**Kick-off memo: small electric flying wing**

Model shops and flying clubs ask us for a small radio-controlled foam flying wing that a learner can fly in a park. They want it built and ready, with spares they can fit at the field. We plan for 400 a year.

**Size and mass**
- Span 540 mm over everything. Length under 400 mm, to stand on a shop shelf.
- Flying mass no more than 180 g with battery.

**Flight**
- Level flight at 8 m/s, for small fields.
- Thrust 3.5 N at full throttle, from 11.1 V and no more than 83 W.
- At 15 m/s the control surfaces must still move 20° each way.
- It must take a 5 g pull-up.

**What it must accept**
- The clubs' three-cell 500 mAh packs, 57 x 30 x 17 mm, with a two-pole RCY power plug and a four-pole XH balance plug.
- Their four-channel 2.4 GHz receivers, 30 x 19 x 5.5 mm. Their transmitters can mix two channels.

**Use**
- Hand launch, and landing on grass without wheels. A landing may reach 20 g, and all of it may come on one side.
- Learners fly into the ground. The airframe should spring back or be glued at the field, and a blade that strikes the ground must not bend the motor's shaft.
- The pack is charged in place, but a worn one must come out by hand.
- One pull must cut all power.

**Our shop**
We are a small model-aircraft maker with hot-wire cutters, lathes, printers, routers, lasers, presses, wire benders and vacuum forming. Outside firms do foam and plastic moulding, machining, heat treatment, plating, and supply motors, radio gear and hardware.

Please come back with a layout, the sizing behind it, and a verdict on each point above.

# The design

## What the numbers ask for

I draw the aircraft as it is built: on its back, equipment face up. That face is the underside in flight. "Aft" is measured from the nose.

- Landing: 0.18 kg x 9.81 x 20 = 35 N, perhaps on one point.
- Pull-up: 0.18 x 9.81 x 5 = 8.8 N, so 4.4 N a side. At about 120 mm out, that bends the root by 530 N mm.
- Slow flight: 0.095 m² of wing at 8 m/s needs a lift coefficient of about 0.4 at 161 g.

## Keeping the balance forward without a tail

A tailless wing flies only if it balances ahead of its neutral point, which I estimate at 129 mm aft. I aim for 118 mm. The motor and propeller, about 25 g, decide most of the layout.

| Choice | Taken | Alternative | Why it loses |
|---|---|---|---|
| Propeller | Behind the wing | At the nose | It would meet the ground first in every nose-first arrival |
| Propeller's place | In a notch, about 200 mm aft | Behind an unbroken trailing edge | It moves 60 mm aft: 25 g x 60 mm needs five more balance discs, and their seat holds five in all |
| Battery | Crosswise, centred 58 mm aft | Lengthwise from the same front edge | Its middle moves 13.5 mm aft: two more discs, six in all |
| Fins | One on each tip | One ahead of the propeller | The tip fins act 149 mm behind the balance point; a central one would have a fraction of that lever |

Before the notch is cut, the chord is 220 mm at the root and 170 mm at the tip, whose leading edge lies 180 mm aft. The section is 24 mm thick at the root and 16 mm at the tip. Two degrees of washout let the swept tips do a tail's work. Overall length is 343 mm.

Four stainless discs, 16 x 2 mm and 3.2 g each, set the balance from a seat near the nose. Each moves it by about 2 mm.

## Foam that survives learners

Expanded polypropylene (EPP) at 20 g/l springs back and takes contact glue. Polystyrene foam would crack. At 400 a year I rout it from block, which needs no mould. The shapes therefore have pockets and bores open to one face or the other, with corners that a cutter can reach.

Foam is weak in tension, and a pull-up stretches the underside. Glass filament tape 0.12 mm thick crosses the root there. If one 20 mm strip took the whole load at a 15 mm lever, it would carry 530 / 15 = 35 N, or 15 MPa. Two diagonals, a cross strip and the battery strip share it.

## Pushing from the root

A 2204 outrunner of 1400 rpm/V gives 0.0068 N m per ampere, so 0.05 N m at 7.5 A. It turns a 6 x 4 inch propeller directly. If 50 of the 83 W reach the shaft, an ideal disc of 152 mm would give 4.8 N; I expect 3.5 N. The 10 A controller has room above 7.5 A.

The clubs' power plug has not: it is rated 3 A steady, and a learner may hold full throttle until it overheats beside the pack. I therefore order the controller with a current sensor and a program that cuts the draw back to 3 A after 5 s. It allows the next burst after a minute below 2 A, which is enough for level flight. Over such a cycle the plug is heated as by √((5 x 7.5² + 60 x 2²) / 65) = 2.8 A. At 3 A the motor still gets 33 W, for about 3.5 x (33 / 83)^(2/3) = 1.9 N, more than the aircraft's weight of 1.6 N. How hot the plug gets within the 5 s must be measured before release.

The notch leaves 3 mm beside the blade tips. A foam block straddles the root like a fork and carries a 30 mm square plate for the motor. Thrust presses the motor onto the plate.

The hub sits on a short 5.5 mm spigot, held by a rubber ring. When a blade strikes, the hub tips aside over the spigot's cone.

## Moving the elevons

Two elevons do everything: together they give pitch, in opposition roll. The transmitter mixes them, so there is no rudder.

At 15 m/s the air presses with 138 Pa. With 0.0072 m² of elevon, a 0.04 m chord and a moment coefficient near 0.37, that makes 15 N mm. I allow 9 N mm more to bend the hinge.

A 5 g servo gives 40 N mm steadily on a 13 mm arm. The rod pulls the horn 17 mm from a hinge swept 28°, an effective lever of 15 mm. The elevon gets 40 / 13 x 15 = 46 N mm against the 24 needed, and about as much at 20°. The linkage could move it 37° one way and 39° the other.

The rod is 1.2 mm steel over 122 mm and buckles at 14 N. A stalled servo pushes with 80 / (13 x cos 45°) = 8.7 N at the end of its travel. A 1.0 mm rod would buckle at 6.7 N.

Because the hinge is swept, the horn rocks sideways by 9° at 20° of throw. A ball on the rod connector allows this. Play of 0.05 mm at each rod end frees the elevon by 0.4°, before the servo's own backlash.

The hinge is two strips of 0.05 mm film, one on the plain face and one folded into the V groove. They stick to each other in the gap, so neither can peel. Thicker tape would twist the soft elevon instead of bending.

## Landing on what sticks out

The servos lie flush, but their arms stand about 9 mm out of the foam. A ramp ahead of each arm stands 3.5 mm higher than the arm. Its glued sides, about 320 mm², hold 45 N if the foam bears 0.14 MPa.

The horns stand out of the underside too. Between about 3° and 8° tail-low, a landing would load a bare horn and its servo's gears with 35 N, where a stalled servo holds 80 / 13 = 6 N. So the same ramp stands again ahead of each horn, 14 mm inboard of it to clear the rod. Its top is 6 mm higher than the horn and 20 mm ahead of it, so at 8° it still reaches 6 - 20 x tan 8° = 3 mm deeper. About 290 mm² of glued sides hold 41 N. This pair weighs 1.3 g and moves the balance 0.8 mm aft, less than half of what a disc does.

Steeper than about 10° the tips touch first. At 15° the corner of a neutral elevon reaches 3 mm deeper than the fin, and its soft foam has to give that much. If the servo's gears take the load instead, the fins must reach 3 mm deeper.

## Pieces and how they are made

| Piece | Material | Process |
|---|---|---|
| Wing halves, elevons, motor block | EPP foam | Routed |
| Fins | EPP foam sheet | Die-cut |
| Motor plate | ABS | Routed, since it has bosses |
| Horns, horn plates, arm guards | ABS sheet | Laser-cut; horn holes reamed |
| Pushrods | Steel C45 | Bent soft, then hardened and blackened |
| Rod connectors | Brass C360 | Turned, drilled, nickel-plated |
| Balance and trim discs | Stainless steel 304 | Laser-cut, tumbled |

Motor, propeller, servos, controller, tape, screws and clips are bought.

## Wires, plugs and a worn pack

Battery, controller and receiver sit in pockets 0.5 mm tight on each gripping wall; the servos are glued into theirs. Servo and motor wires lie in 1.5 mm slits. The balance plug stands 2.5 mm proud, so the pack charges in place. The battery leads form a free loop: lift it, pull, and the power plug parts.

To change the pack, peel the tape across it and the nose tape, then push through a 16 mm hole in the bay's floor.

## Order of assembly

1. Glue the wing halves, then the motor block and plate. Screw on the motor.
2. Hinge the elevons.
3. Press in battery, controller, receiver, plugs and trim disc. Centre the servos.
4. Lay the edge and diagonal tapes.
5. Fit servos, rods and horns, then horn plates, guards and fins.
6. Lay the remaining tapes on the equipment face and fit the propeller.
7. Add nose discs until it balances at 118 mm, and tape them in.

## Verdict on the brief

| Target | Verdict |
|---|---|
| Span 540 mm | Met: 540 mm over the fins |
| Length under 400 mm | Met: 343 mm |
| Mass up to 180 g | Met on paper: 148 g design mass, 161 g if all four discs come on top; weigh the first one |
| Level at 8 m/s | To be tested |
| 3.5 N from 11.1 V, 83 W | About 83 W at 11.1 V and 7.5 A, but the 3 A power plug allows full throttle only in bursts, which the controller ends after 5 s; ask the clubs if that is enough, or if their packs may take a larger plug; thrust and the plug's heat to be tested |
| 20° each way at 15 m/s | To be tested: the servo gives 46 N mm for 24, but the soft elevon may twist and lag toward its ends; work out that twist, and stiffen the elevon if it costs throw |
| 5 g pull-up | To be tested; first work out whether the plain face's foam bears the same 35 N in compression |
| Clubs' pack and receiver | Met: pockets of 56 x 29 mm and 18 mm grip the 57 x 30 mm pack and the 19 mm receiver |
| 20 g landing | To be tested: for 35 N, the ramps hold an estimated 45 N ahead of the arms and 41 N ahead of the horns; steeply tail-low it comes on the tips |
| Crash and blade strike | To be tested; any landing can strike a blade, so calculate the force that tips the hub and the shaft's stress under it |
| Charging in place, pack out by hand | Met, but removal means peeling tape |
| One pull cuts power | To be tested: the power plug carries all of it, but must part before its socket leaves the foam; if it doesn't, glue the socket in |
| Hand launch | To be tested: hold a wing clear of the blades, throttle shut until it is thrown |
| Spares at the field | Propeller and pack: met, by hand. Servos: to be tested, as they must be cut out of their glue. Motor and controller: missed until their soldered wires get plugs |

Weak spots still open:

- **Foam grade.** Mass and balance hold only near 20 g/l. At 30 g/l I expect the balance at 124 mm, which halves the margin. The seat's fifth disc wins back only 2 mm, so each block must be weighed before routing.
- **Full servo travel.** There the horn rocks 18° and has no clearance left at the connector, so the transmitter must limit the throw to 20°. Whether the clubs' can is still to be asked; if not, the rod must move to the arm's middle hole, at 10.5 mm. Full travel then gives about 30° and rocks the horn by 14°, which leaves clearance. At the innermost hole, 8 mm out, a stalled servo could buckle the rod.

design.py (build123d, millimetres) builds the pieces and their assembly, and ends with product, the parts list, where each made piece names the folder of its shop programs. Its other words: bodies: what moves as one, the first standing still; joins: how the copies of a body hold; joints: a tree, each at 0 in the pose drawn; flexible: thin and springy; loops: pins that close a linkage; couples: gears, screws, belts and cables; cables: drawn only; order: each copy with the way it comes from, and how far; show: about six seconds of the product at work; along: threaded on before the wire is fixed; flexes: a piece that bends as the hinge; in_place: wound, tied or threaded where it sits; yearly: how many are made in a year; spec: the ratings, loads, sizes and flows of such a product; drives: what moves each axis; balances: it walks, flies, swims or balances; unit: two parts of one bought reducer or screw. Part 1 of 2:

FILE: design.py
"""A radio-controlled flying wing of EPP foam, lying on its back.

The airframe's axes: x along the span, y forward with the nose at 0, z from the root chord toward the equipment face.
"Aft" is a distance behind the nose. The equipment face is the underside in flight, the plain face the top.
Left and right are as it lies, seen from behind; in flight they change places.
"""

import math
from functools import cache

from build123d import *


LEFT, RIGHT = -1, 1
PLAIN, EQUIPMENT = -1, 1
ON_FLOOR = (Align.CENTER, Align.CENTER, Align.MIN)

# Wing
SPAN = 540
FIN_T = 6
TIP_X = SPAN / 2 - FIN_T
ROOT_CHORD, TIP_CHORD = 220, 170
SWEEP = 180  # of the tip's leading edge behind the nose
WASHOUT = 6  # the tip's leading edge stands so far off the root's plane: 2 degrees
ROOT_FACES = {EQUIPMENT: 10.5, PLAIN: -14.5}
TIP_FACES = {EQUIPMENT: 7.5, PLAIN: -9.5}
SECTION = [(0, 0), (0, 0.62), (0.07, 1.2), (0.38, 1.25), (0.65, 0.56), (1, 0.12)]  # Bezier poles of either face, in shares of chord and height
PROP_D, PROP_PITCH, PROP_ROOM = 152, 102, 3
NOTCH_X, NOTCH_AFT, NOTCH_R = PROP_D / 2 + PROP_ROOM, 188, 3
NOTCH_ROOT_AFT, NOTCH_KNEE_X, NOTCH_CORNER_X = 174, 44, 75  # the notch's front edge, from the motor block outward
NOTCH_SIDE_AFT, NOTCH_ROUNDED = 200, (1, 4, 5)  # full width from just ahead of the blades; the rear edge's inside corners
SEAT_AFT = 165  # the root is cut back inside the motor block

# Elevons
HINGE_SHARE = 0.78
HINGE_GAP, HINGE_LAND, HINGE_BEVEL = 1, 1, 30
ELEVON_FRONT = (NOTCH_X, TIP_X - 2)  # x of its ends at the hinge
ELEVON_REAR = (86, 250)  # and at the trailing edge
ELEVON_EDGE, ELEVON_WEDGE = 2.5, 10

# Fins: corners as (aft, z, radius)
FIN_CROWN = (0.02, 0.08, 0.2, 0.5, HINGE_SHARE)  # shares of the tip chord at which the edge meets the wing's face
FIN_CORNERS = [(340, -63, 2), (243, -47, 32), (177, 7, 2.5)]

# Motor block and plate
BLOCK_W, BLOCK_H, BLOCK_FRONT, BLOCK_STEP = 36, 35, 138, 3.5
PLATE_W, PLATE_T, PLATE_BACK, PLATE_R = 30, 2, 182, 1
BLOCK_BACK = PLATE_BACK - PLATE_T
FORK_AFT, FORK_R = 171, 5.2  # bottom of the slot that takes the wing
DUCT_DEPTH, DUCT_LENGTH, DUCT_Z, DUCT_R = 13, 6, (-3, 7), 2.5  # way of the motor's wires through the block
SHAFT_ROOM_D, WIRE_EXIT_X, WIRE_EXIT_W = 8, -8.5, 5  # keyhole in the plate
LUG_PITCH, LUG_D, LUG_HOLE, LUG_PILOT = 23, 6, 2.4, 1.7
MOTOR_SCREW_L, BOSS_D, BOSS_L = 6.5, 5.5, 3  # four bosses lengthen the screws' threads and locate the plate
SOCKET_DEPTH = BOSS_L + 0.5  # holes in the block for the bosses and for the shaft's end

# Motor, size 2204
BASE_D, BASE_T, TUBE_D, TUBE_END = 26, 1.5, 9, 7.5
SHAFT_D, BEARING_D, BEARING_W, RACE_D = 3, 7, 3, (4.3, 5.7)  # ball bearings 683
STATOR_D, STATOR_T, STATOR_Z, YOKE_D = 22, 4, 3, 12
POLES, TOOTH_W, SHOE_W, SHOE_T, COIL_T = 12, 1.8, 4.4, 0.7, (0.45, 1)
BELL_D, BELL_BORE, BELL_Z = 27, 25.6, (2.3, 8.3)
MAGNETS, MAGNET_W, MAGNET_L, AIR_GAP = 14, 4.2, 4.6, 0.25
CAP_T, VENT_D, VENT_R = 1.2, 3, 9.5
SAVER_D, SAVER_SEAT, SAVER_SCREW_Z, SAVER_SCREW_D, SAVER_SCREW_L = 9, 14.6, 12.5, 2, 6
SPIGOT_D, SPIGOT_L = 5.5, 4
SPIGOT_LAND, SPIGOT_CONE = 0.6, 22  # the land centres the hub; over the cone it tips aside against the ring when a blade strikes
THRUST_WASHER_T = 0.3

# Propeller, 6 x 4 inch: blade stations as (radius, chord, thickness, rake aft)
HUB_D, HUB_L, HUB_RECESS_D, HUB_RECESS_L = 12.5, 7.4, 7.6, 3
BLADE = [(5, 6, 4.2, -0.3), (12, 10.6, 2.7, -0.7), (23, 15.6, 1.9, -0.4), (40, 14.6, 1.5, 0.5), (58, 10.4, 1.1, 1.8), (70, 7, 0.7, 2.8), (PROP_D / 2, 4, 0.5, 3.4)]
BLADE_FACES = [(-0.5, 0), (-0.5, -0.85), (0.1, -0.9), (0.5, 0.15)], [(0.5, 0.15), (0, 0.35), (-0.5, 0.55), (-0.5, 0)]  # Bezier poles, in shares of chord and thickness
RING_CORD = 2
RING_WAY = [(0, 6.2, 10.6), (2.4, 6.3, 12.2), (4.8, 6.2, 15.5), (6.3, 5.2, 19.2), (7.1, 3, 21.7), (7.3, 0, 22)]  # a quarter, from under a screw to over a blade's root

# Servos, 5 g
SERVO_L, SERVO_W, SERVO_H, SERVO_WALL, SERVO_R = 20, 11, 19, 0.7, 1
SERVO_SPLITS, SERVO_SHOULDER = (2.5, 11.4), 15.5
SERVO_X, SERVO_AFT, SERVO_Z = 103, 117.5, 5
# Spur stages from the motor on, 246:1 in all; the last one's roots bear 30 MPa at the rated torque and 60 at stall
MODULES, PINION_TEETH, WHEEL_TEETH = (0.2, 0.2, 0.25, 0.4), (8, 9, 8, 7), (42, 41, 32, 18)
WHEEL_T, WHEEL_GAP = (0.5, 0.7, 1.7, 3.4), 0.15
PRESSURE_ANGLE, SHIFT, ADDENDUM, DEDENDUM, BACKLASH = 25, 0.25, 0.9, 1.15, 0.08  # degrees, then modules; pinions are shifted out and wheels in
STAGES = len(MODULES)
GEAR_PITCH = MODULES[0] * (PINION_TEETH[0] + WHEEL_TEETH[0]) / 2
GEAR_PIN_D, GEAR_PLAY, FEEDBACK_D = 0.8, 0.05, 1.1
GEAR_Z = [SERVO_SPLITS[1] + GEAR_PLAY + sum(WHEEL_T[:k]) + k * WHEEL_GAP for k in range(STAGES)]
CEILING_Z = GEAR_Z[-1] + WHEEL_T[-1] + GEAR_PLAY
DECK_Z = SERVO_SPLITS[1] - SERVO_WALL
SERVO_MOTOR_D, SERVO_MOTOR_L, POT_D, POT_L = 7, 8, 8, 4
SPLINE_D, SPLINE_TEETH, SPLINE_END, JOURNAL_D = 3.9, 20, 23, 4.4
ARM_R, ARM_T, ARM_HUB_D, ARM_TIP_D = 13, 1.2, 6, 3.6
ARM_HOLE, ARM_LEAD_IN = 1.25, 0.3  # close on the rod; the lead-ins let its Z bend through
ARM_TOP = SPLINE_END + 1.4
ARM_SCREW_D, ARM_SCREW_L, ARM_THREAD_L = 1.6, 5, 4.2  # M1.6

# Linkage
ROD_D, ROD_STEP, ROD_BEND_R, ROD_TAIL, ROD_SPARE = 1.2, 4.2, 1.5, 3.5, 6  # it buckles at 14 N; a stalled servo gives 9 at most
ROD_CHAMFER = 0.2
ARM_X = SERVO_X + ARM_TOP - ARM_T / 2
ROD_X = ARM_X - ROD_STEP / 2
SHEET_T = 1.5  # horns and their plates
BARREL_D, BARREL_ENDS, ROD_HOLE = 4.2, (-3, 2), ROD_D + 0.1  # along its axis, from the rod
CLAMP_D, CLAMP_PITCH, CLAMP_L, CLAMP_TAP, CLAMP_DRILL = 1.6, 0.35, 3, 3.2, 3.8  # M1.6
PIVOT_D, PIVOT_END, CLIP_Z, CLIP_GROOVE_D, CLIP_GROOVE_W, EDGE_BREAK = 2, 6.5, 4.7, 1.5, 0.5, 0.3
# The swept hinge rocks the horn by 18 degrees, so the pivot carries a ball that runs in a reamed hole. Shoulder and clip leave room to rock and keep
# the ball's rim in the hole. With 0.05 of play here and 0.05 at the servo's arm, an elevon is free by 0.4 degrees
HORN_HOLE, BALL_PLAY, BALL_Z = 2.6, 0.05, 3.35
BALL_D = HORN_HOLE - BALL_PLAY
HORN_X, HORN_AFT, HORN_Z, HORN_R = ROD_X + BALL_Z, 239, 12.5, 2.8
HORN_FOOT = (247, 263)
HORN_TONGUE, HORN_SLIT_Z = (HORN_FOOT[0], 272), 2.5  # a stalled servo shears the foam round it by 0.07 MPa, half of what that bears
HORN_TAB = 10  # the tongue's rear end passes through the elevon into a plate
HORN_PLATE, HORN_PLATE_R, TAB_PLAY = (10, 20), 2, 0.2
GUARD_X, GUARD_T, GUARD_FOOT, GUARD_TOP, GUARD_TOE, GUARD_R = 122, 2, (91, 110), 25, 1.5, 1.5
GUARD_SLIT_Z = 0.6
HORN_GUARD = (114, 110, -2)  # the same piece again, ahead of the horn: its x, and how far aft and up it is moved
ROD_RUN = math.hypot(HORN_AFT - SERVO_AFT, SERVO_Z + ARM_R - HORN_Z)
ROD_SLOPE = math.degrees(math.asin((SERVO_Z + ARM_R - HORN_Z) / ROD_RUN))
SERVO_TRAVEL, ELEVON_TRAVEL = 45, (-39, 37)  # all that the linkage gives
ELEVON_THROW, HINGE_MOMENT, THRUST = 20, 15, 3.5  # degrees flown each way, N mm on an elevon at 15 m/s, N at full throttle

# Equipment: (length, width, height), and (x, aft, z) of the middle of its underside
BATTERY, BATTERY_AT = (57, 30, 17), (0, 58, -8.4)
CELLS, CELL_L, CELL_T, FILM_T = 3, 51, 5.2, 0.25
CONTROLLER, CONTROLLER_AT = (38, 21, 7.5), (4, 89.5, 2)
CONTROLLER_BOARD, CONTROLLER_BOARD_X, CONTROLLER_BOARD_Z = (29, 20, 1), -3.5, 1.8
RECEIVER, RECEIVER_AT = (30, 19, 5.5), (-13, 116.5, 0.3)
RECEIVER_BOARD_T, LAMP_AT, LAMP = 1, (-7, 6.5), (5, 3, 4.8)
PIN_PITCH, PIN_W, PIN_GRIP, PIN_L, CHANNELS, PLUG_L = 2.54, 0.64, 0.04, 6, 4, 14  # servo plugs, three pins at 0.1 inch
POWER_PLUG, POWER_PLUG_AT, POWER_PLUG_TURN = (24, 5, 7.4), (53, 94, 3.6), -9  # JST RCY pair
BALANCE_PLUG, BALANCE_PLUG_AT, BALANCE_PLUG_TURN = (7.5, 5, 12.3), (96, 84.5, -0.5), -42  # JST XH, four poles; it stands proud, to be pinched out for charging
WEIGHT_D, WEIGHT_T, WEIGHT_AT = 10, 2, (-255, 198, 9.3)  # against the motor's torque
NOSE_WEIGHTS, NOSE_WEIGHT_D, NOSE_WEIGHT_AT = 4, 16, (0, 23.5, 1)  # discs of 3 g that set the balance, 2 mm each; their seat takes five
FINGER_HOLE_D = 16  # through the bay's floor, to push the battery out
SPLICE_D, SPLICE_L, SPLICE_SHARE = 1.5, 8, 0.8  # along the motor wires' last slit

# Wires: diameters, and their ways as (x, aft, z)
POWER_D, BALANCE_D, PHASE_D, SIGNAL_D = 1.8, 1.6, 1.2, 0.8
POWER_WAY, POWER_BEND = [(25, 47, 7), (43, 47, 7), (74, 64.2, 7), (85, 74.5, 14.5), (78, 98, 15)], 9  # the loop stands free, for two fingers to lift the plug out
SPARE_SLIT = [(68, 60.9), (78, 77), (68, 91), (58, 94.5)]  # for a pack with shorter leads
BALANCE_WAY = [(25, 47, 3.3), (43, 47, 3.3), (74, 64.2, 3.3), (94, 82.7, 3.3)]
PHASE_WAYS, PHASE_BEND = [
    [(-14, 83, 5.4), (-46, 83, 9.6), (-35, 152, 7)],
    [(-14, 89.5, 5.4), (-39.5, 89.5, 9.6), (-32.5, 152, 7)],
    [(-14, 96, 5.4), (-34, 96, 9.6), (-30, 152, 7)],
], (17, 12, 8)
SERVO_WAYS, SIGNAL_BEND = {
    LEFT: [(-105, 114, 6.4), (-100, 114, 6.4), (-92, 110, 6.4), (-20, 103.5, 6.4), (22, 103.5, 6.4)],
    RIGHT: [(105, 114, 6.4), (100, 114, 6.4), (92, 107, 6.4), (32, 107, 6.4)],
}, 3

# Pockets: (x from, x to, front, back, floor, corner radius); the round corners are the cutter's
POCKET_R, WIRE_ROOM = 2, 2
FOAM_GRIP = 0.5  # each wall of a pocket is squeezed so far by the unit in it
PLUG_SLOT_W = POWER_PLUG[1] - 2 * FOAM_GRIP
SERVO_BAY = (SERVO_X - 1, ARM_X + POCKET_R, SERVO_AFT - SERVO_W / 2, SERVO_AFT - SERVO_W / 2 + SERVO_L, SERVO_Z - SERVO_W / 2, POCKET_R)
ARM_BAY = (GUARD_X + 2.5, 135, 108, SERVO_BAY[3], SERVO_BAY[4], POCKET_R)
LEAD_BAY = (21, 34, 94, 122, RECEIVER_AT[2], POCKET_R)
SLIT_W, SLIT_FLOOR, WIDE_SLIT_W, POWER_SLIT_FLOOR = 1.5, 5, 2.5, 2.4
POWER_SLOT = [(75, 97.5), (40, 92), (26, 83)]
BALANCE_SLOT_L = 7

# Glass filament tape: (one end, other end, width, {x: tapes under it there})
TAPE_T = 0.12
EDGE_TAPE_SHARE = 0.06
STRIPS = {
    "right diagonal": ((-70, 75), (193, 215), 20, {0: 0}),
    "left diagonal": ((-187, 221), (25, 101), 20, {-50: 0, -40: 1, 0: 1}),
    "cross": ((-97, 140), (100, 105), 22, {-92: 0, -85: 1, -55: 1, -50: 2, 0: 2, 35: 2, 45: 1, 90: 1, 95: 0}),
    "lead": ((38, 107), (87, 122), 22, {0: 0}),
    "battery": ((-95, 53), (95, 53), 22, {-40: 1, -35: 0, 0: 0, 35: 0, 40: 1}),
    "tip": ((-SPAN / 2, 199), (-236, 197), 22, {-250: 1, -245: 0, 0: 0}),
    "nose": ((0, 10), (0, 74), 22, {0: 0}),  # on the plain face, over the nose weights and the finger hole
}
HINGE_TAPE_W, GROOVE_TAPE_W = 19, 15
HINGE_TAPE_T = 0.05

NOSE_Y = 170


def mix(a, b, share):
    return a + (b - a) * share


def blossom(points, steps):
    """De Casteljau's construction, with a parameter of its own for each step."""
    for t in steps:
        points = [mix(a, b, t) for a, b in zip(points, points[1:])]
    return points[0]


@cache
def parameter(share):
    """The section's parameter at that share of the chord."""
    low, high = 0, 1
    for _ in range(40):
        t = (low + high) / 2
        low, high = (t, high) if blossom([u for u, _ in SECTION], [t] * 5) < share else (low, t)
    return t if 0 < share < 1 else share


def section_poles(x, face):
    out = abs(x) / TIP_X
    chord, high = mix(ROOT_CHORD, TIP_CHORD, out), mix(ROOT_FACES[face], TIP_FACES[face], out)
    return [Vector(x, -SWEEP * out - u * chord, h * high + WASHOUT * out * (1 - u)) for u, h in SECTION]


def skin(x, share, face=EQUIPMENT):
    return blossom(section_poles(x, face), [parameter(share)] * 5)


def skin_z(x, aft, face=EQUIPMENT):
    front, back = -skin(x, 0).Y, -skin(x, 1).Y
    return skin(x, (aft - front) / (back - front), face).Z


def stretch(x, face, start=0, end=1, lift=0):
    """The (y, z) poles of that face between two shares of the chord, lifted off it."""
    poles = [blossom(section_poles(x, face), [parameter(start)] * (5 - k) + [parameter(end)] * k) for k in range(6)]
    nose = start == 0
    return [(p.Y + lift * (nose and k < 3), p.Z + face * lift * (k > 0 or not nose)) for k, p in enumerate(poles)]


def plan(points):
    return [(p[0], -p[1]) for p in points]


def airframe(x, aft, z):
    return Vector(x, -aft, z)


def hinge_plane(side):
    """X along the hinge, toward the right; Z up from the plain face."""
    root = skin(0, HINGE_SHARE, PLAIN)
    along = (skin(side * TIP_X, HINGE_SHARE, PLAIN) - root).normalized() * side
    return Plane(root, along, along.cross(Vector(0, 0, 1).cross(along)))


def groove():
    """The V groove of the right hinge, in the hinge's own axes."""
    depth = 20
    flare = HINGE_GAP / 2 + depth * math.tan(math.radians(HINGE_BEVEL))
    with BuildPart() as cut:
        with BuildSketch(Plane.YZ.offset(NOTCH_X)):
            half = [(HINGE_GAP / 2, -depth), (HINGE_GAP / 2, HINGE_LAND), (flare, HINGE_LAND + depth)]
            Polygon(*half, *[(-y, z) for y, z in half[::-1]], align=None)
        extrude(amount=TIP_X, dir=(1, 0, 0))
    return cut.part


def wing_outline():
    """The right half's rear edge in plan, from the root to the tip."""
    hinge = lambda x: skin(x, HINGE_SHARE).Y
    return [(0, -SEAT_AFT), (BLOCK_W / 2, -SEAT_AFT), (BLOCK_W / 2, -NOTCH_ROOT_AFT), (NOTCH_KNEE_X, -NOTCH_AFT),
            (NOTCH_CORNER_X, -NOTCH_AFT), (NOTCH_X, -NOTCH_SIDE_AFT), (NOTCH_X, hinge(NOTCH_X)), (TIP_X, hinge(TIP_X))]


def between(x, *curves):
    """The section at x that these Bezier curves and straight lines enclose, given by their (y, z) poles."""
    edge = lambda poles: Edge.make_bezier(*poles) if len(poles) > 2 else Edge.make_line(*poles)
    return Face(Wire([edge([(x, y, z) for y, z in poles]) for poles in curves]))


@cache
def wing_core():
    """The right half before its pockets."""
    rear, beyond = wing_outline(), 10
    with BuildPart() as core:
        sections = []
        for x in (0, TIP_X):
            equipment, plain = stretch(x, EQUIPMENT), stretch(x, PLAIN)
            sections.append(between(x, equipment, (equipment[-1], plain[-1]), plain[::-1]))
        loft(sections, ruled=True)
        with BuildSketch() as behind:
            far = -SWEEP - TIP_CHORD - beyond
            Polygon((-beyond, far), (TIP_X + beyond, far), (TIP_X + beyond, rear[-1][1]), *rear[::-1], (-beyond, -SEAT_AFT), align=None)
            fillet([v for v in behind.vertices() if any(math.dist((v.X, v.Y), rear[k]) < 0.01 for k in NOTCH_ROUNDED)], NOTCH_R)
        extrude(amount=BLOCK_H, both=True, mode=Mode.SUBTRACT)
        add(hinge_plane(RIGHT).location * groove(), mode=Mode.SUBTRACT)
    return core.part


def bay(size, at, left=0, right=0, corner=POCKET_R):
    """The pocket that grips a unit by its long sides, with room at its ends."""
    return (at[0] - size[0] / 2 - left, at[0] + size[0] / 2 + right, at[1] - size[1] / 2 + FOAM_GRIP, at[1] + size[1] / 2 - FOAM_GRIP, at[2], corner)


def pockets(side):
    mirrored = lambda p: (*sorted((side * p[0], side * p[1])), *p[2:])
    found = {
        "battery": bay(BATTERY, BATTERY_AT, -FOAM_GRIP, -FOAM_GRIP, corner=3),
        "controller": bay(CONTROLLER, CONTROLLER_AT, WIRE_ROOM, 3 * WIRE_ROOM),
        "receiver": bay(RECEIVER, RECEIVER_AT, WIRE_ROOM, LEAD_BAY[1] - RECEIVER_AT[0] - RECEIVER[0] / 2),
        "servo": mirrored(SERVO_BAY),
        "servo arm": mirrored(ARM_BAY),
    }
    return found | ({"leads": LEAD_BAY} if side == RIGHT else {})


def slits(side):
    """name: (centre line, bend radius, width, floor)."""
    found = {
        "guard": (guard_slit(side), 0, WIDE_SLIT_W, GUARD_SLIT_Z),
        "horn guard": (guard_slit(side, *HORN_GUARD[:2]), 0, WIDE_SLIT_W, GUARD_SLIT_Z + HORN_GUARD[2]),
        "left servo lead": (SERVO_WAYS[LEFT] if side == LEFT else SERVO_WAYS[LEFT][-2:], SIGNAL_BEND, SLIT_W, SLIT_FLOOR),
    }
    if side == LEFT:
        return found | {f"phase {k + 1}": (way, bend, SLIT_W, SLIT_FLOOR) for k, (way, bend) in enumerate(zip(PHASE_WAYS, PHASE_BEND))}
    reach = Vector(BALANCE_SLOT_L / 2, 0).rotate(Axis.Z, -BALANCE_PLUG_TURN)
    return found | {
        "right servo lead": (SERVO_WAYS[RIGHT], SIGNAL_BEND, SLIT_W, SLIT_FLOOR),
        "battery leads": (BALANCE_WAY, POWER_BEND, WIDE_SLIT_W, POWER_SLIT_FLOOR),
        "spare": (SPARE_SLIT, POWER_BEND, SLIT_W, SLIT_FLOOR),
        "power plug": (POWER_SLOT, POWER_PLUG[1], PLUG_SLOT_W, POWER_PLUG_AT[2]),
        "balance plug": ([tuple(Vector(BALANCE_PLUG_AT) + reach * k) for k in (-1, 1)], 0, PLUG_SLOT_W, BALANCE_PLUG_AT[2]),
    }


def guard_slit(side, x=GUARD_X, aft=0):
    """Its round ends centre the guard by the corners."""
    inset = math.sqrt(WIDE_SLIT_W**2 - GUARD_T**2) / 2
    return [(side * x, aft + GUARD_FOOT[0] + inset), (side * x, aft + GUARD_FOOT[1] - inset)]


def plain_holes():
    """On the root, from the plain face. name: (aft, diameter, z of its end)."""
    return {
        "seat of the nose weights": (NOSE_WEIGHT_AT[1], NOSE_WEIGHT_D - 2 * FOAM_GRIP, NOSE_WEIGHT_AT[2]),
        "finger hole behind the battery": (BATTERY_AT[1], FINGER_HOLE_D, BATTERY_AT[2] + 1),
    }


def centre_line(points, radius):
    with BuildLine() as line:
        FilletPolyline(*points, radius=radius) if len(points) > 2 else Line(*points)
    return line.wire()


def slot(points, radius, width):
    with BuildSketch() as shape:
        if len(points) > 2:
            SlotArc(centre_line(plan(points), radius), width)
        else:
            a, b = map(Vector, plan(points))
            SlotCenterPoint((a + b) / 2, b, width)
    return shape.sketch


def wing(side):
    with BuildPart() as half:
        add(wing_core())
        if side == LEFT:
            mirror(about=Plane.YZ, mode=Mode.REPLACE)
        for x0, x1, front, back, floor, corner in pockets(side).values():
            with BuildSketch(Plane.XY.offset(floor)):
                with Locations(((x0 + x1) / 2, -(front + back) / 2)):
                    RectangleRounded(x1 - x0, back - front, corner)
            extrude(amount=BLOCK_H, mode=Mode.SUBTRACT)
        for points, radius, width, floor in slits(side).values():
            extrude(Pos(Z=floor) * slot(points, radius, width), amount=BLOCK_H, dir=(0, 0, 1), mode=Mode.SUBTRACT)
        for aft, d, roof in plain_holes().values():
            with BuildSketch(Plane.XY.offset(roof)):
                with Locations((0, -aft)):
                    Circle(d / 2)
            extrude(amount=-BLOCK_H, mode=Mode.SUBTRACT)
        if side == LEFT:
            with Locations(airframe(*WEIGHT_AT)):
                Cylinder(WEIGHT_D / 2, BLOCK_H, align=ON_FLOOR, mode=Mode.SUBTRACT)
    return half.part


def make_left_wing():
    return wing(LEFT)


def make_right_wing():
    return wing(RIGHT)


def on_elevon(x, y):
    """A place in the airframe's plan, in the right hinge's own axes."""
    local = hinge_plane(RIGHT).to_local_coords(Vector(x, y, skin(x, HINGE_SHARE, PLAIN).Z))
    return Vector(local.X, local.Y)


def elevon_corners():
    """Inner front, inner rear, outer rear, outer front."""
    front, rear = ([on_elevon(x, skin(x, share).Y) for x in ends] for ends, share in ((ELEVON_FRONT, HINGE_SHARE), (ELEVON_REAR, 1)))
    return [front[0], *rear, front[1]]


def elevon_top():
    """The sloping face: X along the trailing edge, Y up the slope."""
    inner, outer = elevon_corners()[1:3]
    along = (outer - inner).normalized()
    return Plane(inner + Vector(0, 0, ELEVON_EDGE), along, Vector(0, 0, 1).rotate(Axis((0, 0, 0), along), ELEVON_WEDGE))


def horn_slits():
    """(ends, floor) of the slit for the horn's tongue, and of the one for its tab."""
    front, rear = HORN_TONGUE
    return [([on_elevon(HORN_X, -aft) for aft in (start, rear)], floor) for start, floor in ((front, HORN_SLIT_Z), (rear - HORN_TAB, 0))]


def elevon(side):
    with BuildPart() as flap:
        with BuildSketch():
            Polygon(*elevon_corners(), align=None)
        extrude(amount=BLOCK_H)
        split(bisect_by=elevon_top(), keep=Keep.BOTTOM)
        add(groove(), mode=Mode.SUBTRACT)
        for (start, end), floor in horn_slits():
            with BuildSketch(Plane.XY.offset(floor)):
                SlotCenterPoint((start + end) / 2, end, SHEET_T)
            extrude(amount=BLOCK_H, mode=Mode.SUBTRACT)
        if side == LEFT:
            mirror(about=Plane.YZ, mode=Mode.REPLACE)
    return flap.part


def make_left_elevon():
    return elevon(LEFT)


def make_right_elevon():
    return elevon(RIGHT)


@cache
def make_fin():
    """Flat: x aft, y toward the equipment face."""
    crown = [(-p.Y, p.Z) for p in (skin(TIP_X, share) for share in FIN_CROWN)]
    with BuildPart() as fin:
        with BuildSketch() as outline:
            with BuildLine():
                ThreePointArc(*crown[:3])
                ThreePointArc(*crown[2:])
                Polyline(crown[-1], *[c[:2] for c in FIN_CORNERS], crown[0])
            make_face()
            for aft, z, radius in [(*crown[-1], FIN_CORNERS[0][2]), *FIN_CORNERS]:
                fillet(outline.vertices().sort_by_distance((aft, z, 0))[0], radius)
        extrude(amount=FIN_T, dir=(0, 0, 1))
    return fin.part


def block_outline():
    """The fork's side view as (y, z)."""
    prong = lambda face: [(-aft, skin_z(BLOCK_W / 4, aft, face)) for aft in (FORK_AFT, BLOCK_FRONT)]
    upper, lower = prong(EQUIPMENT), prong(PLAIN)
    return [*upper, (-BLOCK_FRONT, upper[1][1] + BLOCK_STEP), (-BLOCK_BACK, BLOCK_H / 2),
            (-BLOCK_BACK, -BLOCK_H / 2), (-BLOCK_FRONT, lower[1][1] - BLOCK_STEP), *lower[::-1]]


def make_motor_block():
    with BuildPart() as block:
        with BuildSketch(Plane.YZ) as side:
            Polygon(*block_outline(), align=None)
            fillet([v for v in side.vertices() if abs(v.X + FORK_AFT) < 0.01], FORK_R)
        extrude(amount=BLOCK_W / 2, both=True)
        with BuildSketch(Plane.YZ.offset(-BLOCK_W / 2)):
            with Locations((-BLOCK_BACK, sum(DUCT_Z) / 2)):
                RectangleRounded(2 * DUCT_LENGTH, DUCT_Z[1] - DUCT_Z[0], DUCT_R)
        extrude(amount=DUCT_DEPTH, mode=Mode.SUBTRACT)
        with Locations(Plane.XZ.offset(BLOCK_BACK)), Locations((0, 0), *lug_places()):
            Hole(BOSS_D / 2, SOCKET_DEPTH)
    return block.part


def lug_places():
    return [(x * LUG_PITCH / 2, y * LUG_PITCH / 2) for x, y in ((-1, 1), (1, 1), (1, -1), (-1, -1))]


def make_motor_plate():
    with BuildPart() as plate:
        with BuildSketch():
            RectangleRounded(PLATE_W, PLATE_W, PLATE_R)
            Circle(SHAFT_ROOM_D / 2, mode=Mode.SUBTRACT)
            SlotCenterPoint((WIRE_EXIT_X / 2, 0), (WIRE_EXIT_X, 0), WIRE_EXIT_W, mode=Mode.SUBTRACT)
        extrude(amount=PLATE_T)
        with BuildSketch():
            with Locations(*lug_places()):
                Circle(BOSS_D / 2)
        extrude(amount=-BOSS_L)
        chamfer(plate.edges().group_by(Axis.Z)[0], EDGE_BREAK)
        with Locations(*lug_places()):
            Hole(LUG_PILOT / 2)
    return plate.part


def under_horn(face, aft):
    """Where the right horn's plane meets that face of its elevon, so far aft."""
    return Axis((HORN_X, -aft, 0), (0, 0, 1)).intersect(Plane(hinge_plane(RIGHT).location * face.location))


def make_horn():
    """Flat, about its hole: x aft, y toward the equipment face."""
    top, floor, back = elevon_top(), Plane.XY.offset(HORN_SLIT_Z), Plane.XY.offset(-SHEET_T)
    on = lambda face, aft: (aft - HORN_AFT, under_horn(face, aft).Z - HORN_Z)
    (front, rear), heel = HORN_TONGUE, on(top, HORN_FOOT[1])
    with BuildPart() as horn:
        with BuildSketch():
            with BuildLine():
                eye = CenterArc((0, 0), HORN_R, 65, 165)
                Polyline(eye @ 1, on(top, front), on(floor, front), on(floor, rear - HORN_TAB), on(back, rear - HORN_TAB), on(back, rear),
                         on(top, rear), heel, (heel[0], heel[1] + 1), eye @ 0)
            make_face()
        extrude(amount=SHEET_T, dir=(0, 0, 1))
        Hole(HORN_HOLE / 2)
    return horn.part


def make_horn_plate():
    """Glued over the horn's tab and to the elevon's plain face"""
    with BuildPart() as plate:
        with BuildSketch():
            RectangleRounded(*HORN_PLATE, HORN_PLATE_R)
            Rectangle(SHEET_T + TAB_PLAY, HORN_TAB + TAB_PLAY, mode=Mode.SUBTRACT)
        extrude(amount=SHEET_T)
    return plate.part


def make_arm_guard():
    """A ramp ahead of the servo's arm, and another ahead of the horn, which take the ground in a landing. Flat: x aft, y toward the equipment face."""
    front, rear = GUARD_FOOT
    with BuildPart() as guard:
        with BuildSketch() as outline:
            Polygon((front, skin_z(GUARD_X, front) + GUARD_TOE), (front, GUARD_SLIT_Z), (rear, GUARD_SLIT_Z), (rear, GUARD_TOP), align=None)
            fillet(outline.vertices().sort_by(Axis.Y)[-1], GUARD_R)
        extrude(amount=GUARD_T, dir=(0, 0, 1))
    return guard.part


def make_pushrod():
    """About the middle of its Z bend, which lies in the servo's arm."""
    way = centre_line([(ROD_STEP / 2, ROD_TAIL), (ROD_STEP / 2, 0), (-ROD_STEP / 2, 0), (-ROD_STEP / 2, -ROD_RUN - ROD_SPARE)], ROD_BEND_R)
    with BuildPart() as rod:
        with BuildSketch(Plane(way @ 0, z_dir=way % 0)):
            Circle(ROD_D / 2)
        sweep(path=way)
        chamfer([edge for end in rod.faces().filter_by(GeomType.PLANE) for edge in end.edges()], ROD_CHAMFER)
    return rod.part


def connector_profile():
    """(radius, z), from the screw's end to the pivot's."""
    barrel, pivot, groove_r, (start, shoulder) = BARREL_D / 2, PIVOT_D / 2, CLIP_GROOVE_D / 2, BARREL_ENDS
    return [(barrel - EDGE_BREAK, start), (barrel, start + EDGE_BREAK), (barrel, shoulder - EDGE_BREAK), (barrel - EDGE_BREAK, shoulder), (pivot, shoulder),
            (pivot, CLIP_Z), (groove_r, CLIP_Z), (groove_r, CLIP_Z + CLIP_GROOVE_W), (pivot, CLIP_Z + CLIP_GROOVE_W),
            (pivot, PIVOT_END - EDGE_BREAK), (pivot - EDGE_BREAK, PIVOT_END)]


def make_rod_connector():
    start, core = BARREL_ENDS[0], (CLAMP_D - CLAMP_PITCH) / 2
    bore = [(0, start + CLAMP_DRILL + core / math.tan(math.radians(59))), (core, start + CLAMP_DRILL), (core, start + CLAMP_TAP), (CLAMP_D / 2, start + CLAMP_TAP), (CLAMP_D / 2, start)]
    with BuildPart() as connector:
        with BuildSketch(Plane.XZ):
            Polygon(*connector_profile(), (0, PIVOT_END), *bore, align=None)
        revolve(axis=Axis.Z)
        with Locations((0, 0, BALL_Z)):
            Sphere(BALL_D / 2)
        Cylinder(ROD_HOLE / 2, BARREL_D + 1, rotation=(90, 0, 0), mode=Mode.SUBTRACT)
    return connector.part


def make_trim_weight():
    with BuildPart() as weight:
        Cylinder(WEIGHT_D / 2, WEIGHT_T, align=ON_FLOOR)
    return weight.part


def make_nose_weight():
    with BuildPart() as weight:
        Cylinder(NOSE_WEIGHT_D / 2, WEIGHT_T, align=ON_FLOOR)
    return weight.part


# Tapes, as they lie on the wing

def edge_tape(side):
    with BuildPart() as tape:
        sections = []
        for x in (0, side * TIP_X):
            (a, b), (c, d) = ([stretch(x, face, 0, EDGE_TAPE_SHARE, lift) for lift in (0, TAPE_T)] for face in (EQUIPMENT, PLAIN))
            sections.append(between(x, a, (a[-1], b[-1]), b[::-1], d, (d[-1], c[-1]), c[::-1]))
        loft(sections, ruled=True)
        extrude(Pos(Z=WASHOUT) * slot(guard_slit(side), 0, WIDE_SLIT_W), amount=BLOCK_H, dir=(0, 0, 1), mode=Mode.SUBTRACT)  # cut open over the guard's slit
    return tape.part


def make_left_edge_tape():
    return edge_tape(LEFT)


def make_right_edge_tape():
    return edge_tape(RIGHT)


def strip(name, face=EQUIPMENT, front=EDGE_TAPE_SHARE / 3):
    start, end, width, layers = STRIPS[name]
    stations = {-SPAN / 2: layers[min(layers)], **layers, SPAN / 2: layers[max(layers)]}
    a, b = map(Vector, plan([start, end]))
    with BuildPart() as tape:
        sections = []
        for x, under in stations.items():
            inner, outer = (stretch(x, face, front, HINGE_SHARE, k * TAPE_T) for k in (under, under + 1))
            sections.append(between(x, inner, (inner[-1], outer[-1]), outer[::-1], (outer[0], inner[0])))
        loft(sections, ruled=True)
        with BuildSketch(Plane((a + b) / 2, b - a, (0, 0, 1))):
            Rectangle((b - a).length, width)
        extrude(amount=face * BLOCK_H, mode=Mode.INTERSECT)
    return tape.part


def make_right_diagonal_tape():
    return strip("right diagonal")


def make_left_diagonal_tape():
    return strip("left diagonal")


def make_cross_tape():
    return strip("cross")


def make_lead_tape():
    return strip("lead")


def make_battery_tape():
    return strip("battery")


def make_tip_tape():
    return strip("tip")


def make_nose_tape():
    return strip("nose", PLAIN, EDGE_TAPE_SHARE)


def hinge_tape(side):
    """In the hinge's own axes."""
    hinge, bevel = hinge_plane(RIGHT), math.radians(HINGE_BEVEL)
    reach, wall = (HINGE_TAPE_W - HINGE_GAP) / 2, (GROOVE_TAPE_W - HINGE_GAP) / 2 - HINGE_LAND
    with BuildPart() as tape:
        for x in (elevon_corners()[0].X + reach, elevon_corners()[3].X - reach / 3):
            edge = hinge.from_local_coords((x, HINGE_TAPE_W / 2))
            fold = [(HINGE_TAPE_W / 2, skin_z(edge.X, -edge.Y, PLAIN) - edge.Z), (HINGE_GAP / 2, 0), (-HINGE_TAPE_W / 2, 0)]
            half = [(HINGE_GAP / 2, HINGE_LAND), (HINGE_GAP / 2 + wall * math.sin(bevel), HINGE_LAND + wall * math.cos(bevel))]
            half += [(y - HINGE_TAPE_T, z) for y, z in half[::-1]] + [(HINGE_GAP / 2 - HINGE_TAPE_T, HINGE_TAPE_T)]
            lining = [*half, *[(-y, z) for y, z in half[::-1]], (-HINGE_GAP / 2, 0)]
            with BuildSketch(Plane.YZ.offset(side * x)):
                Polygon(*fold[:2], *lining, fold[2], *[(y, z - HINGE_TAPE_T) for y, z in fold[::-1]], align=None)
        loft(ruled=True)
    return tape.part


def make_left_hinge_tape():
    return hinge_tape(LEFT)


def make_right_hinge_tape():
    return hinge_tape(RIGHT)


# Standard parts

def ring(outside, bore, start, end):
    with BuildPart() as part:
        with BuildSketch(Plane.XY.offset(start)):
            Circle(outside / 2)
            if bore:
                Circle(bore / 2, mode=Mode.SUBTRACT)
        extrude(amount=end - start)
    return part.part


def pan_screw(d, length, head_d, head_h, point=0):
    with BuildPart() as screw:
        Cylinder(head_d / 2, head_h, align=ON_FLOOR)
        fillet(screw.edges().sort_by(Axis.Z)[-1], head_h / 2)
        with BuildSketch(Plane.XY.offset(head_h)):
            for turn in (0, 90):
                Rectangle(head_d / 2, d / 5, rotation=turn)
        extrude(amount=-head_h / 2, mode=Mode.SUBTRACT)
        with BuildSketch(Plane.XZ):
            Polygon((0, 0), (0, -length), (d / 10 if point else 0.38 * d, -length), (d / 2, (point or 0.12 * d) - length), (d / 2, 0), align=None)
        revolve(axis=Axis.Z)
    return screw.part


def e_clip(groove_d, outside, thickness):
    with BuildPart() as clip:
        with BuildSketch():
            Circle(outside / 2)
            Circle(groove_d / 2, mode=Mode.SUBTRACT)
            Rectangle(outside, 0.85 * groove_d, align=(Align.MIN, Align.CENTER), mode=Mode.SUBTRACT)
        extrude(amount=thickness)
    return clip.part


def make_motor_screw():
    return pan_screw(2.2, MOTOR_SCREW_L, 4.2, 1.8, point=1.8)


def make_clamp_screw():
    return pan_screw(CLAMP_D, CLAMP_L, 3.2, 1.3)


def make_arm_screw():
    return pan_screw(ARM_SCREW_D, ARM_SCREW_L, 3.2, 1.3)


def make_connector_clip():
    return e_clip(CLIP_GROOVE_D, 4, 0.4)


# The motor

def make_motor_base():
    with BuildPart() as base:
        with BuildSketch():
            Circle(BASE_D / 2)
            for x, y in lug_places():
                SlotCenterPoint((x / 2, y / 2), (x, y), LUG_D)
            with Locations(*lug_places()):
                Circle(LUG_HOLE / 2, mode=Mode.SUBTRACT)
            with PolarLocations(-WIRE_EXIT_X, 4):
                SlotOverall(WIRE_EXIT_W + 2, WIRE_EXIT_W, rotation=90, mode=Mode.SUBTRACT)
        extrude(amount=BASE_T)
        Cylinder(TUBE_D / 2 + 0.5, STATOR_Z, align=ON_FLOOR)
        Cylinder(TUBE_D / 2, TUBE_END, align=ON_FLOOR)
        Cylinder(BEARING_D / 2 - 0.4, TUBE_END, align=ON_FLOOR, mode=Mode.SUBTRACT)
        with Locations((0, 0, 0), (0, 0, TUBE_END - BEARING_W)):
            Cylinder(BEARING_D / 2, BEARING_W, align=ON_FLOOR, mode=Mode.SUBTRACT)
    return base.part


def make_motor_stator():
    with BuildPart() as stator:
        with BuildSketch(Plane.XY.offset(STATOR_Z)):
            Circle(STATOR_D / 2)
            Circle(STATOR_D / 2 - SHOE_T, mode=Mode.SUBTRACT)
            with PolarLocations(STATOR_D / 2, POLES, 180 / POLES):
                Rectangle(3 * SHOE_T, math.pi * STATOR_D / POLES - SHOE_W, mode=Mode.SUBTRACT)
            with PolarLocations(0, POLES):
                Rectangle((STATOR_D - SHOE_T) / 2, TOOTH_W, align=(Align.MIN, Align.CENTER))
            Circle(YOKE_D / 2)
            Circle(TUBE_D / 2, mode=Mode.SUBTRACT)
        extrude(amount=STATOR_T)
    return stator.part


def make_motor_coil():
    with BuildPart() as coil:
        for radius, depth in zip((YOKE_D / 2 + 0.2, STATOR_D / 2 - SHOE_T - 0.4), COIL_T):
            with BuildSketch(Plane.YZ.offset(radius)):
                with Locations((0, STATOR_Z + STATOR_T / 2)):
                    RectangleRounded(TOOTH_W + 2 * depth, STATOR_T + 2 * COIL_T[1], COIL_T[1])
        loft()
        with Locations((0, 0, STATOR_Z)):
            Box(STATOR_D, TOOTH_W, STATOR_T, align=ON_FLOOR, mode=Mode.SUBTRACT)
    return coil.part


def make_motor_outer_race():
    return ring(BEARING_D, RACE_D[1], 0, BEARING_W)


def make_motor_inner_race():
    """With the room that balls and shields take."""
    with BuildPart() as race:
        add(ring(RACE_D[0], SHAFT_D, 0, BEARING_W))
        add(ring(RACE_D[1] - 0.1, SHAFT_D, 0.3, BEARING_W - 0.3))
    return race.part


def make_motor_bell():
    return ring(BELL_D, BELL_BORE, *BELL_Z)


def make_motor_magnet():
    with BuildPart() as magnet:
        add(ring(BELL_BORE, STATOR_D + 2 * AIR_GAP, STATOR_Z + (STATOR_T - MAGNET_L) / 2, STATOR_Z + (STATOR_T + MAGNET_L) / 2))
        Box(BELL_D, MAGNET_W, BELL_D, align=(Align.MIN, Align.CENTER, Align.CENTER), mode=Mode.INTERSECT)
    return magnet.part


def make_motor_cap():
    """The bell's end, with the propeller saver."""
    rim, top = BELL_Z[1], BELL_Z[1] + CAP_T
    tip = SPIGOT_D / 2 - (SPIGOT_L - SPIGOT_LAND) * math.tan(math.radians(SPIGOT_CONE))
    with BuildPart() as cap:
        with BuildSketch(Plane.XZ):
            Polygon((SHAFT_D / 2, TUBE_END), (RACE_D[0] / 2, TUBE_END), (RACE_D[0] / 2, rim), (BELL_BORE / 2 - 1, rim), (BELL_BORE / 2 - 1, TUBE_END), (BELL_BORE / 2, TUBE_END),
                    (BELL_BORE / 2, rim), (BELL_D / 2, rim), (BELL_D / 2, rim + CAP_T / 3), (BELL_D / 2 - 2, top), (SAVER_D / 2, top), (SAVER_D / 2, SAVER_SEAT),
                    (SPIGOT_D / 2, SAVER_SEAT), (SPIGOT_D / 2, SAVER_SEAT + SPIGOT_LAND), (tip, SAVER_SEAT + SPIGOT_L),
                    (0, SAVER_SEAT + SPIGOT_L), (0, SAVER_SEAT), (SHAFT_D / 2, SAVER_SEAT), align=None)
        revolve(axis=Axis.Z)
        with BuildSketch(Plane.XY.offset(rim)):
            with PolarLocations(VENT_R, 3, 90):
                Circle(VENT_D / 2)
        extrude(amount=CAP_T, mode=Mode.SUBTRACT)
        with Locations((0, 0, SAVER_SCREW_Z)):
            Cylinder(SAVER_SCREW_D / 2, SAVER_D + 1, rotation=(90, 0, 0), mode=Mode.SUBTRACT)
    return cap.part


def make_motor_shaft():
    with BuildPart() as shaft:
        add(ring(SHAFT_D, 0, -1.8, SAVER_SEAT))
        add(ring(SHAFT_D, 2.3, -THRUST_WASHER_T - 0.65, -THRUST_WASHER_T), mode=Mode.SUBTRACT)  # groove for DIN 6799 2.3
    return shaft.part


def make_motor_washer():
    return ring(RACE_D[0], SHAFT_D, -THRUST_WASHER_T, 0)


def make_motor_clip():
    return e_clip(2.3, 6, 0.6)


def make_saver_screw():
    return pan_screw(SAVER_SCREW_D, SAVER_SCREW_L, 4, 1.6)


def make_propeller():
    """It turns clockwise, seen from behind; z runs aft from the hub's seat."""
    with BuildPart() as blade:
        for radius, chord, thickness, rake in BLADE:
            with BuildSketch(Plane.YZ.offset(radius)):
                with BuildLine():
                    lie = Location((0, HUB_L / 2 + rake), min(math.degrees(math.atan2(PROP_PITCH, math.tau * radius)), 55))
                    for poles in BLADE_FACES:
                        Bezier(*[(lie * Pos(u * chord, v * thickness)).position for u, v in poles])
                make_face()
        loft()
    with BuildPart() as propeller:
        Cylinder(HUB_D / 2, HUB_L, align=ON_FLOOR)
        with PolarLocations(0, 2):
            add(blade.part)
        Hole(SPIGOT_D / 2 + 0.025)
        with Locations((0, 0, HUB_L - HUB_RECESS_L)):
            Cylinder(HUB_RECESS_D / 2, HUB_RECESS_L, align=ON_FLOOR, mode=Mode.SUBTRACT)
    return propeller.part


def make_propeller_ring():
    """A rubber ring, stretched from one saver screw over both blade roots to the other."""
    with BuildPart() as band:
        with BuildLine() as way:
            Spline(*RING_WAY, tangents=((1, 0, 0), (0, -1, 0)))
        with BuildSketch(Plane(RING_WAY[0], z_dir=(1, 0, 0))):
            Circle(RING_CORD / 2)
        sweep(path=way.line)
        mirror(about=Plane.XZ)
        mirror(about=Plane.YZ)
    return band.part


# The servos

def teeth(module, count, shift, turn):
    """Involute teeth, the first of them turned so many degrees from +x."""
    pitch, pressure = module * count / 2, math.radians(PRESSURE_ANGLE)
    base, involute = pitch * math.cos(pressure), lambda a: math.tan(a) - a
    thickness = math.pi / 2 + 2 * shift * math.tan(pressure) - BACKLASH / 2
    half = lambda r: thickness / count + involute(pressure) - involute(math.acos(min(base / r, 1)))
    flank = [(r, half(r)) for r in (pitch + module * (shift + mix(-DEDENDUM, ADDENDUM, k / 4)) for k in range(5))]
    tooth = [(r, -a) for r, a in flank] + flank[::-1]
    with BuildSketch() as gear:
        Polygon(*[Vector(r, 0).rotate(Axis.Z, turn + math.degrees(a) + 360 * k / count) for k in range(count) for r, a in tooth], align=None)
    return gear.sketch


def mesh_side(stage):
    """Where that stage's pinion lies from its wheel, in degrees."""
    return 180 if stage == 2 else 0


def wheel(stage):
    return teeth(MODULES[stage], WHEEL_TEETH[stage], -SHIFT, mesh_side(stage))


def pinion(stage):
    return teeth(MODULES[stage], PINION_TEETH[stage], SHIFT, mesh_side(stage) + 180 + 180 / PINION_TEETH[stage])


def spline_section():
    with BuildSketch() as section:
        Polygon(*[Vector(SPLINE_D / 2 - 0.2 * (k % 2), 0).rotate(Axis.Z, 180 * k / SPLINE_TEETH) for k in range(2 * SPLINE_TEETH)], align=None)
    return section.sketch


def servo_plan(inset=0):
    with BuildSketch() as outline:
        with Locations(((SERVO_L - SERVO_W) / 2, 0)):
            RectangleRounded(SERVO_L - 2 * inset, SERVO_W - 2 * inset, SERVO_R - inset)
    return outline.sketch


def make_servo_bottom():
    with BuildPart() as bottom:
        extrude(servo_plan(), amount=SERVO_SPLITS[0])
        extrude(Pos(Z=SERVO_WALL) * servo_plan(SERVO_WALL), amount=SERVO_SPLITS[0], mode=Mode.SUBTRACT)
        with BuildSketch():
            with Locations((SERVO_WAYS[RIGHT][0][1] - SERVO_AFT, 0)):
                RectangleRounded(SLIT_W, 7 * SIGNAL_D, 0.5)  # the lead's way out
        extrude(amount=SERVO_WALL, mode=Mode.SUBTRACT)
    return bottom.part


def make_servo_case():
    """Its mounting lugs are trimmed off."""
    with BuildPart() as case:
        extrude(Pos(Z=SERVO_SPLITS[0]) * servo_plan(), amount=SERVO_SPLITS[1] - SERVO_SPLITS[0])
        extrude(servo_plan(SERVO_WALL), amount=DECK_Z, mode=Mode.SUBTRACT)
        for k, d in enumerate((FEEDBACK_D + GEAR_PLAY, GEAR_PIN_D, FEEDBACK_D)):
            with Locations((k * GEAR_PITCH, 0, DECK_Z)):
                Cylinder(d / 2, SERVO_WALL, align=ON_FLOOR, mode=Mode.SUBTRACT)
    return case.part


def make_servo_top():
    with BuildPart() as top:
        extrude(Pos(Z=SERVO_SPLITS[1]) * servo_plan(), amount=SERVO_SHOULDER - SERVO_SPLITS[1])
        with BuildSketch(Plane.XY.offset(SERVO_SHOULDER)):
            SlotCenterPoint((GEAR_PITCH / 2, 0), (GEAR_PITCH, 0), SERVO_W - 0.4)
        extrude(amount=SERVO_H - SERVO_SHOULDER)
        fillet(top.edges().group_by(Axis.Z)[-1], SERVO_WALL)
        extrude(servo_plan(SERVO_WALL), amount=SERVO_SHOULDER - SERVO_WALL, mode=Mode.SUBTRACT)
        with BuildSketch():
            SlotCenterPoint((GEAR_PITCH / 2, 0), (GEAR_PITCH, 0), SERVO_W - 0.4 - 2 * SERVO_WALL)
        extrude(amount=CEILING_Z, mode=Mode.SUBTRACT)
        Cylinder((JOURNAL_D + GEAR_PLAY) / 2, SERVO_H, align=ON_FLOOR, mode=Mode.SUBTRACT)
        with Locations((GEAR_PITCH, 0, CEILING_Z)):
            Cylinder(GEAR_PIN_D / 2, SERVO_WALL / 2, align=ON_FLOOR, mode=Mode.SUBTRACT)
    return top.part


def make_servo_motor():
    return ring(SERVO_MOTOR_D, GEAR_PIN_D + GEAR_PLAY, DECK_Z - SERVO_MOTOR_L, DECK_Z)


def make_servo_pinion():
    """On the motor's shaft."""
    with BuildPart() as gear:
        extrude(Pos(Z=GEAR_Z[0]) * pinion(0), amount=WHEEL_T[0] + WHEEL_GAP)
        add(ring(GEAR_PIN_D, 0, DECK_Z - SERVO_MOTOR_L + 1, GEAR_Z[0]))
    return gear.part


def compound_gear(stage):
    """That stage's wheel, with the next stage's pinion."""
    with BuildPart() as gear:
        extrude(wheel(stage), amount=WHEEL_T[stage])
        extrude(Pos(Z=WHEEL_T[stage]) * pinion(stage + 1), amount=WHEEL_T[stage + 1] + WHEEL_GAP)
        Cylinder((GEAR_PIN_D + GEAR_PLAY) / 2, SERVO_H, mode=Mode.SUBTRACT)
    return gear.part


def make_servo_first_gear():
    return compound_gear(0)

def make_servo_second_gear():
    return compound_gear(1)


def make_servo_third_gear():
    return compound_gear(2)


def make_servo_pin():
    return ring(GEAR_PIN_D, 0, DECK_Z, CEILING_Z + SERVO_WALL / 2)


def make_servo_output():
    with BuildPart() as output:
        extrude(Pos(Z=GEAR_Z[-1]) * wheel(STAGES - 1), amount=WHEEL_T[-1])
        add(ring(JOURNAL_D, 0, GEAR_Z[-1], SERVO_H + 0.2))
        extrude(Pos(Z=SERVO_H) * spline_section(), amount=SPLINE_END - SERVO_H)
        add(ring(GEAR_PIN_D, 0, GEAR_Z[-1], SERVO_H - 0.5), mode=Mode.SUBTRACT)
        add(ring(ARM_SCREW_D, 0, SPLINE_END - ARM_THREAD_L, SPLINE_END), mode=Mode.SUBTRACT)
    return output.part


def make_servo_potentiometer():
    return ring(POT_D, FEEDBACK_D + GEAR_PLAY, DECK_Z - POT_L, DECK_Z)


def make_servo_feedback_shaft():
    with BuildPart() as shaft:
        add(ring(FEEDBACK_D, 0, DECK_Z - POT_L, GEAR_Z[1] - GEAR_PLAY))
        add(ring(GEAR_PIN_D, 0, DECK_Z, SERVO_H - 0.5))
    return shaft.part


def make_servo_board():
    with BuildPart() as board:
        extrude(Pos(Z=SERVO_SPLITS[0] - 0.8) * servo_plan(SERVO_WALL), amount=0.8)
        with Locations((1, 0, SERVO_SPLITS[0])):
            Box(5, 4, 1.5, align=ON_FLOOR)  # the driver chip
        with Locations((2 * GEAR_PITCH, 0, SERVO_SPLITS[0])), GridLocations(0, 3, 1, 2):
            Box(1, 1, DECK_Z - SERVO_MOTOR_L - SERVO_SPLITS[0], align=ON_FLOOR)  # the motor's tags
        with Locations((-3, 0, SERVO_SPLITS[0])), GridLocations(0, 1.8, 1, 3):
            Cylinder(0.25, DECK_Z - POT_L - SERVO_SPLITS[0], align=ON_FLOOR)  # the potentiometer's legs
    return board.part


def make_servo_arm():
    """Along +y."""
    with BuildPart() as arm:
        with BuildSketch(Plane.XY.offset(ARM_TOP - ARM_T)):
            Polygon((-ARM_HUB_D / 2 + 0.2, 0), (ARM_HUB_D / 2 - 0.2, 0), (ARM_TIP_D / 2, ARM_R), (-ARM_TIP_D / 2, ARM_R), align=None)
            with Locations((0, ARM_R)):
                Circle(ARM_TIP_D / 2)
        extrude(amount=ARM_T)
        with Locations(*[(0, ARM_R - 2.5 * k, ARM_TOP) for k in range(3)]):
            Hole(ARM_HOLE / 2)
        chamfer([e for e in arm.edges().filter_by(GeomType.CIRCLE) if e.radius < ARM_HOLE], ARM_LEAD_IN)
        add(ring(ARM_HUB_D, 0, SERVO_H + 0.6, ARM_TOP))
        extrude(spline_section(), amount=SPLINE_END, mode=Mode.SUBTRACT)
        Cylinder(0.9, ARM_TOP, align=ON_FLOOR, mode=Mode.SUBTRACT)
    return arm.part


# Battery, controller, receiver and plugs

def sleeve(size, corner):
    """Shrink tube along x, open at its ends."""
    with BuildPart() as tube:
        with BuildSketch(Plane.YZ):
            with Locations((0, size[2] / 2)):
                RectangleRounded(size[1], size[2], corner)
                RectangleRounded(size[1] - 2 * FILM_T, size[2] - 2 * FILM_T, corner - FILM_T, mode=Mode.SUBTRACT)
        extrude(amount=size[0] / 2, both=True)
    return tube.part


def chip(length, width, height):
    with BuildPart() as part:
        Box(length, width, height, align=ON_FLOOR)
    return part.part


def make_battery_wrap():
    with BuildPart() as wrap:
        for inset, mode in ((0, Mode.ADD), (FILM_T, Mode.SUBTRACT)):
            with BuildPart(mode=mode) as block:
                with BuildSketch(Plane.XY.offset(inset)):
                    RectangleRounded(BATTERY[0] - 2 * inset, BATTERY[1] - 2 * inset, 3 - inset)
                extrude(amount=BATTERY[2] - 2 * inset)
                fillet(block.edges().filter_by(Plane.XY), 1 - inset)
        with Locations((BATTERY[0] / 2, BATTERY_AT[1] - POWER_WAY[0][1], POWER_SLIT_FLOOR - BATTERY_AT[2])):
            Box(4, WIDE_SLIT_W, 5.8, align=ON_FLOOR, mode=Mode.SUBTRACT)  # the leads' way out
    return wrap.part


def make_battery_cell():
    with BuildPart() as cell:
        with BuildSketch():
            RectangleRounded(CELL_L, BATTERY[1] - 2 * FILM_T, 3)
        extrude(amount=CELL_T)
        fillet(cell.edges().filter_by(Plane.XY), 1)
    return cell.part


def make_battery_tab_board():
    """Joins the cells' tabs in series, and takes the leads."""
    return chip(POWER_WAY[0][0] - (CELL_L - BATTERY[0] / 2 + FILM_T), BATTERY[1] - 2 * FILM_T - 2, BATTERY[2] - 2 * FILM_T)


def make_controller_sleeve():
    return sleeve(CONTROLLER, 1.5)


def make_controller_board():
    return chip(*CONTROLLER_BOARD)


def make_controller_transistor():
    return chip(6, 5, CONTROLLER_BOARD_Z - FILM_T)


def make_controller_processor():
    return chip(7, 7, 1.2)


def make_controller_regulator():
    return chip(6.5, 6, 2.3)


def make_controller_capacitor():
    with BuildPart() as capacitor:
        Cylinder(CONTROLLER[2] / 2 - FILM_T, 9, rotation=(90, 0, 0))
        fillet(capacitor.edges().filter_by(GeomType.CIRCLE), 0.5)
    return capacitor.part


def make_receiver_sleeve():
    with BuildPart() as cover:
        add(sleeve(RECEIVER, 0.8))
        with Locations((*LAMP_AT, RECEIVER[2])):
            Box(LAMP[0], LAMP[1], 2, mode=Mode.SUBTRACT)
    return cover.part


def make_receiver_board():
    return chip(RECEIVER[0], RECEIVER[1] - 1.6, RECEIVER_BOARD_T)


def make_receiver_chip():
    return chip(5, 5, 1)


def make_receiver_lamp():
    return chip(*LAMP)


def make_receiver_aerial():
    """A quarter wave at 2.4 GHz, folded back over the sleeve."""
    end, low, high = -RECEIVER[0] / 2, FILM_T + RECEIVER_BOARD_T + 0.3, RECEIVER[2] + 0.3
    way = centre_line([(end + 2, -6, low), (end - 1.2, -6, low), (end - 1.2, -6, high), (end + 23, -6, high)], 1)
    with BuildPart() as aerial:
        with BuildSketch(Plane(way @ 0, z_dir=way % 0)):
            Circle(0.3)
        sweep(path=way)
    return aerial.part


def make_receiver_header():
    """x from the board's end."""
    with BuildPart() as header:
        Box(PIN_PITCH, CHANNELS * PIN_PITCH, 3 * PIN_PITCH, align=(Align.MIN, Align.CENTER, Align.CENTER))
        with BuildSketch(Plane.YZ.offset(PIN_PITCH)):
            with GridLocations(PIN_PITCH, PIN_PITCH, CHANNELS, 3):
                Rectangle(PIN_W, PIN_W)
        extrude(amount=PIN_L)
    return header.part


def make_servo_plug():
    with BuildPart() as plug:
        Box(PLUG_L, PIN_PITCH - 0.1, 3 * PIN_PITCH, align=(Align.MIN, Align.CENTER, Align.CENTER))
        chamfer(plug.edges().filter_by(Axis.X).group_by(Axis.Y)[0], 0.4)  # the key
        with BuildSketch(Plane.YZ):
            with GridLocations(0, PIN_PITCH, 1, 3):
                Rectangle(PIN_W - PIN_GRIP, PIN_W - PIN_GRIP)
        extrude(amount=PIN_L + 0.5, mode=Mode.SUBTRACT)
    return plug.part


def plug_nose():
    with BuildPart() as nose:
        with Locations((0, 0, POWER_PLUG[2] / 2)):
            Box(POWER_PLUG[0] / 2, POWER_PLUG[1] - 2, POWER_PLUG[2] - 2)
        chamfer(nose.edges().filter_by(Axis.X).group_by(Axis.Y)[0], 0.7)  # the key
    return nose.part


def make_power_socket():
    """On the controller's leads."""
    with BuildPart() as socket:
        with Locations((-POWER_PLUG[0] / 2, 0, 0)):
            Box(0.75 * POWER_PLUG[0], *POWER_PLUG[1:], align=(Align.MIN, Align.CENTER, Align.MIN))
        fillet(socket.edges().filter_by(Axis.X), 0.6)
        add(plug_nose(), mode=Mode.SUBTRACT)
    return socket.part
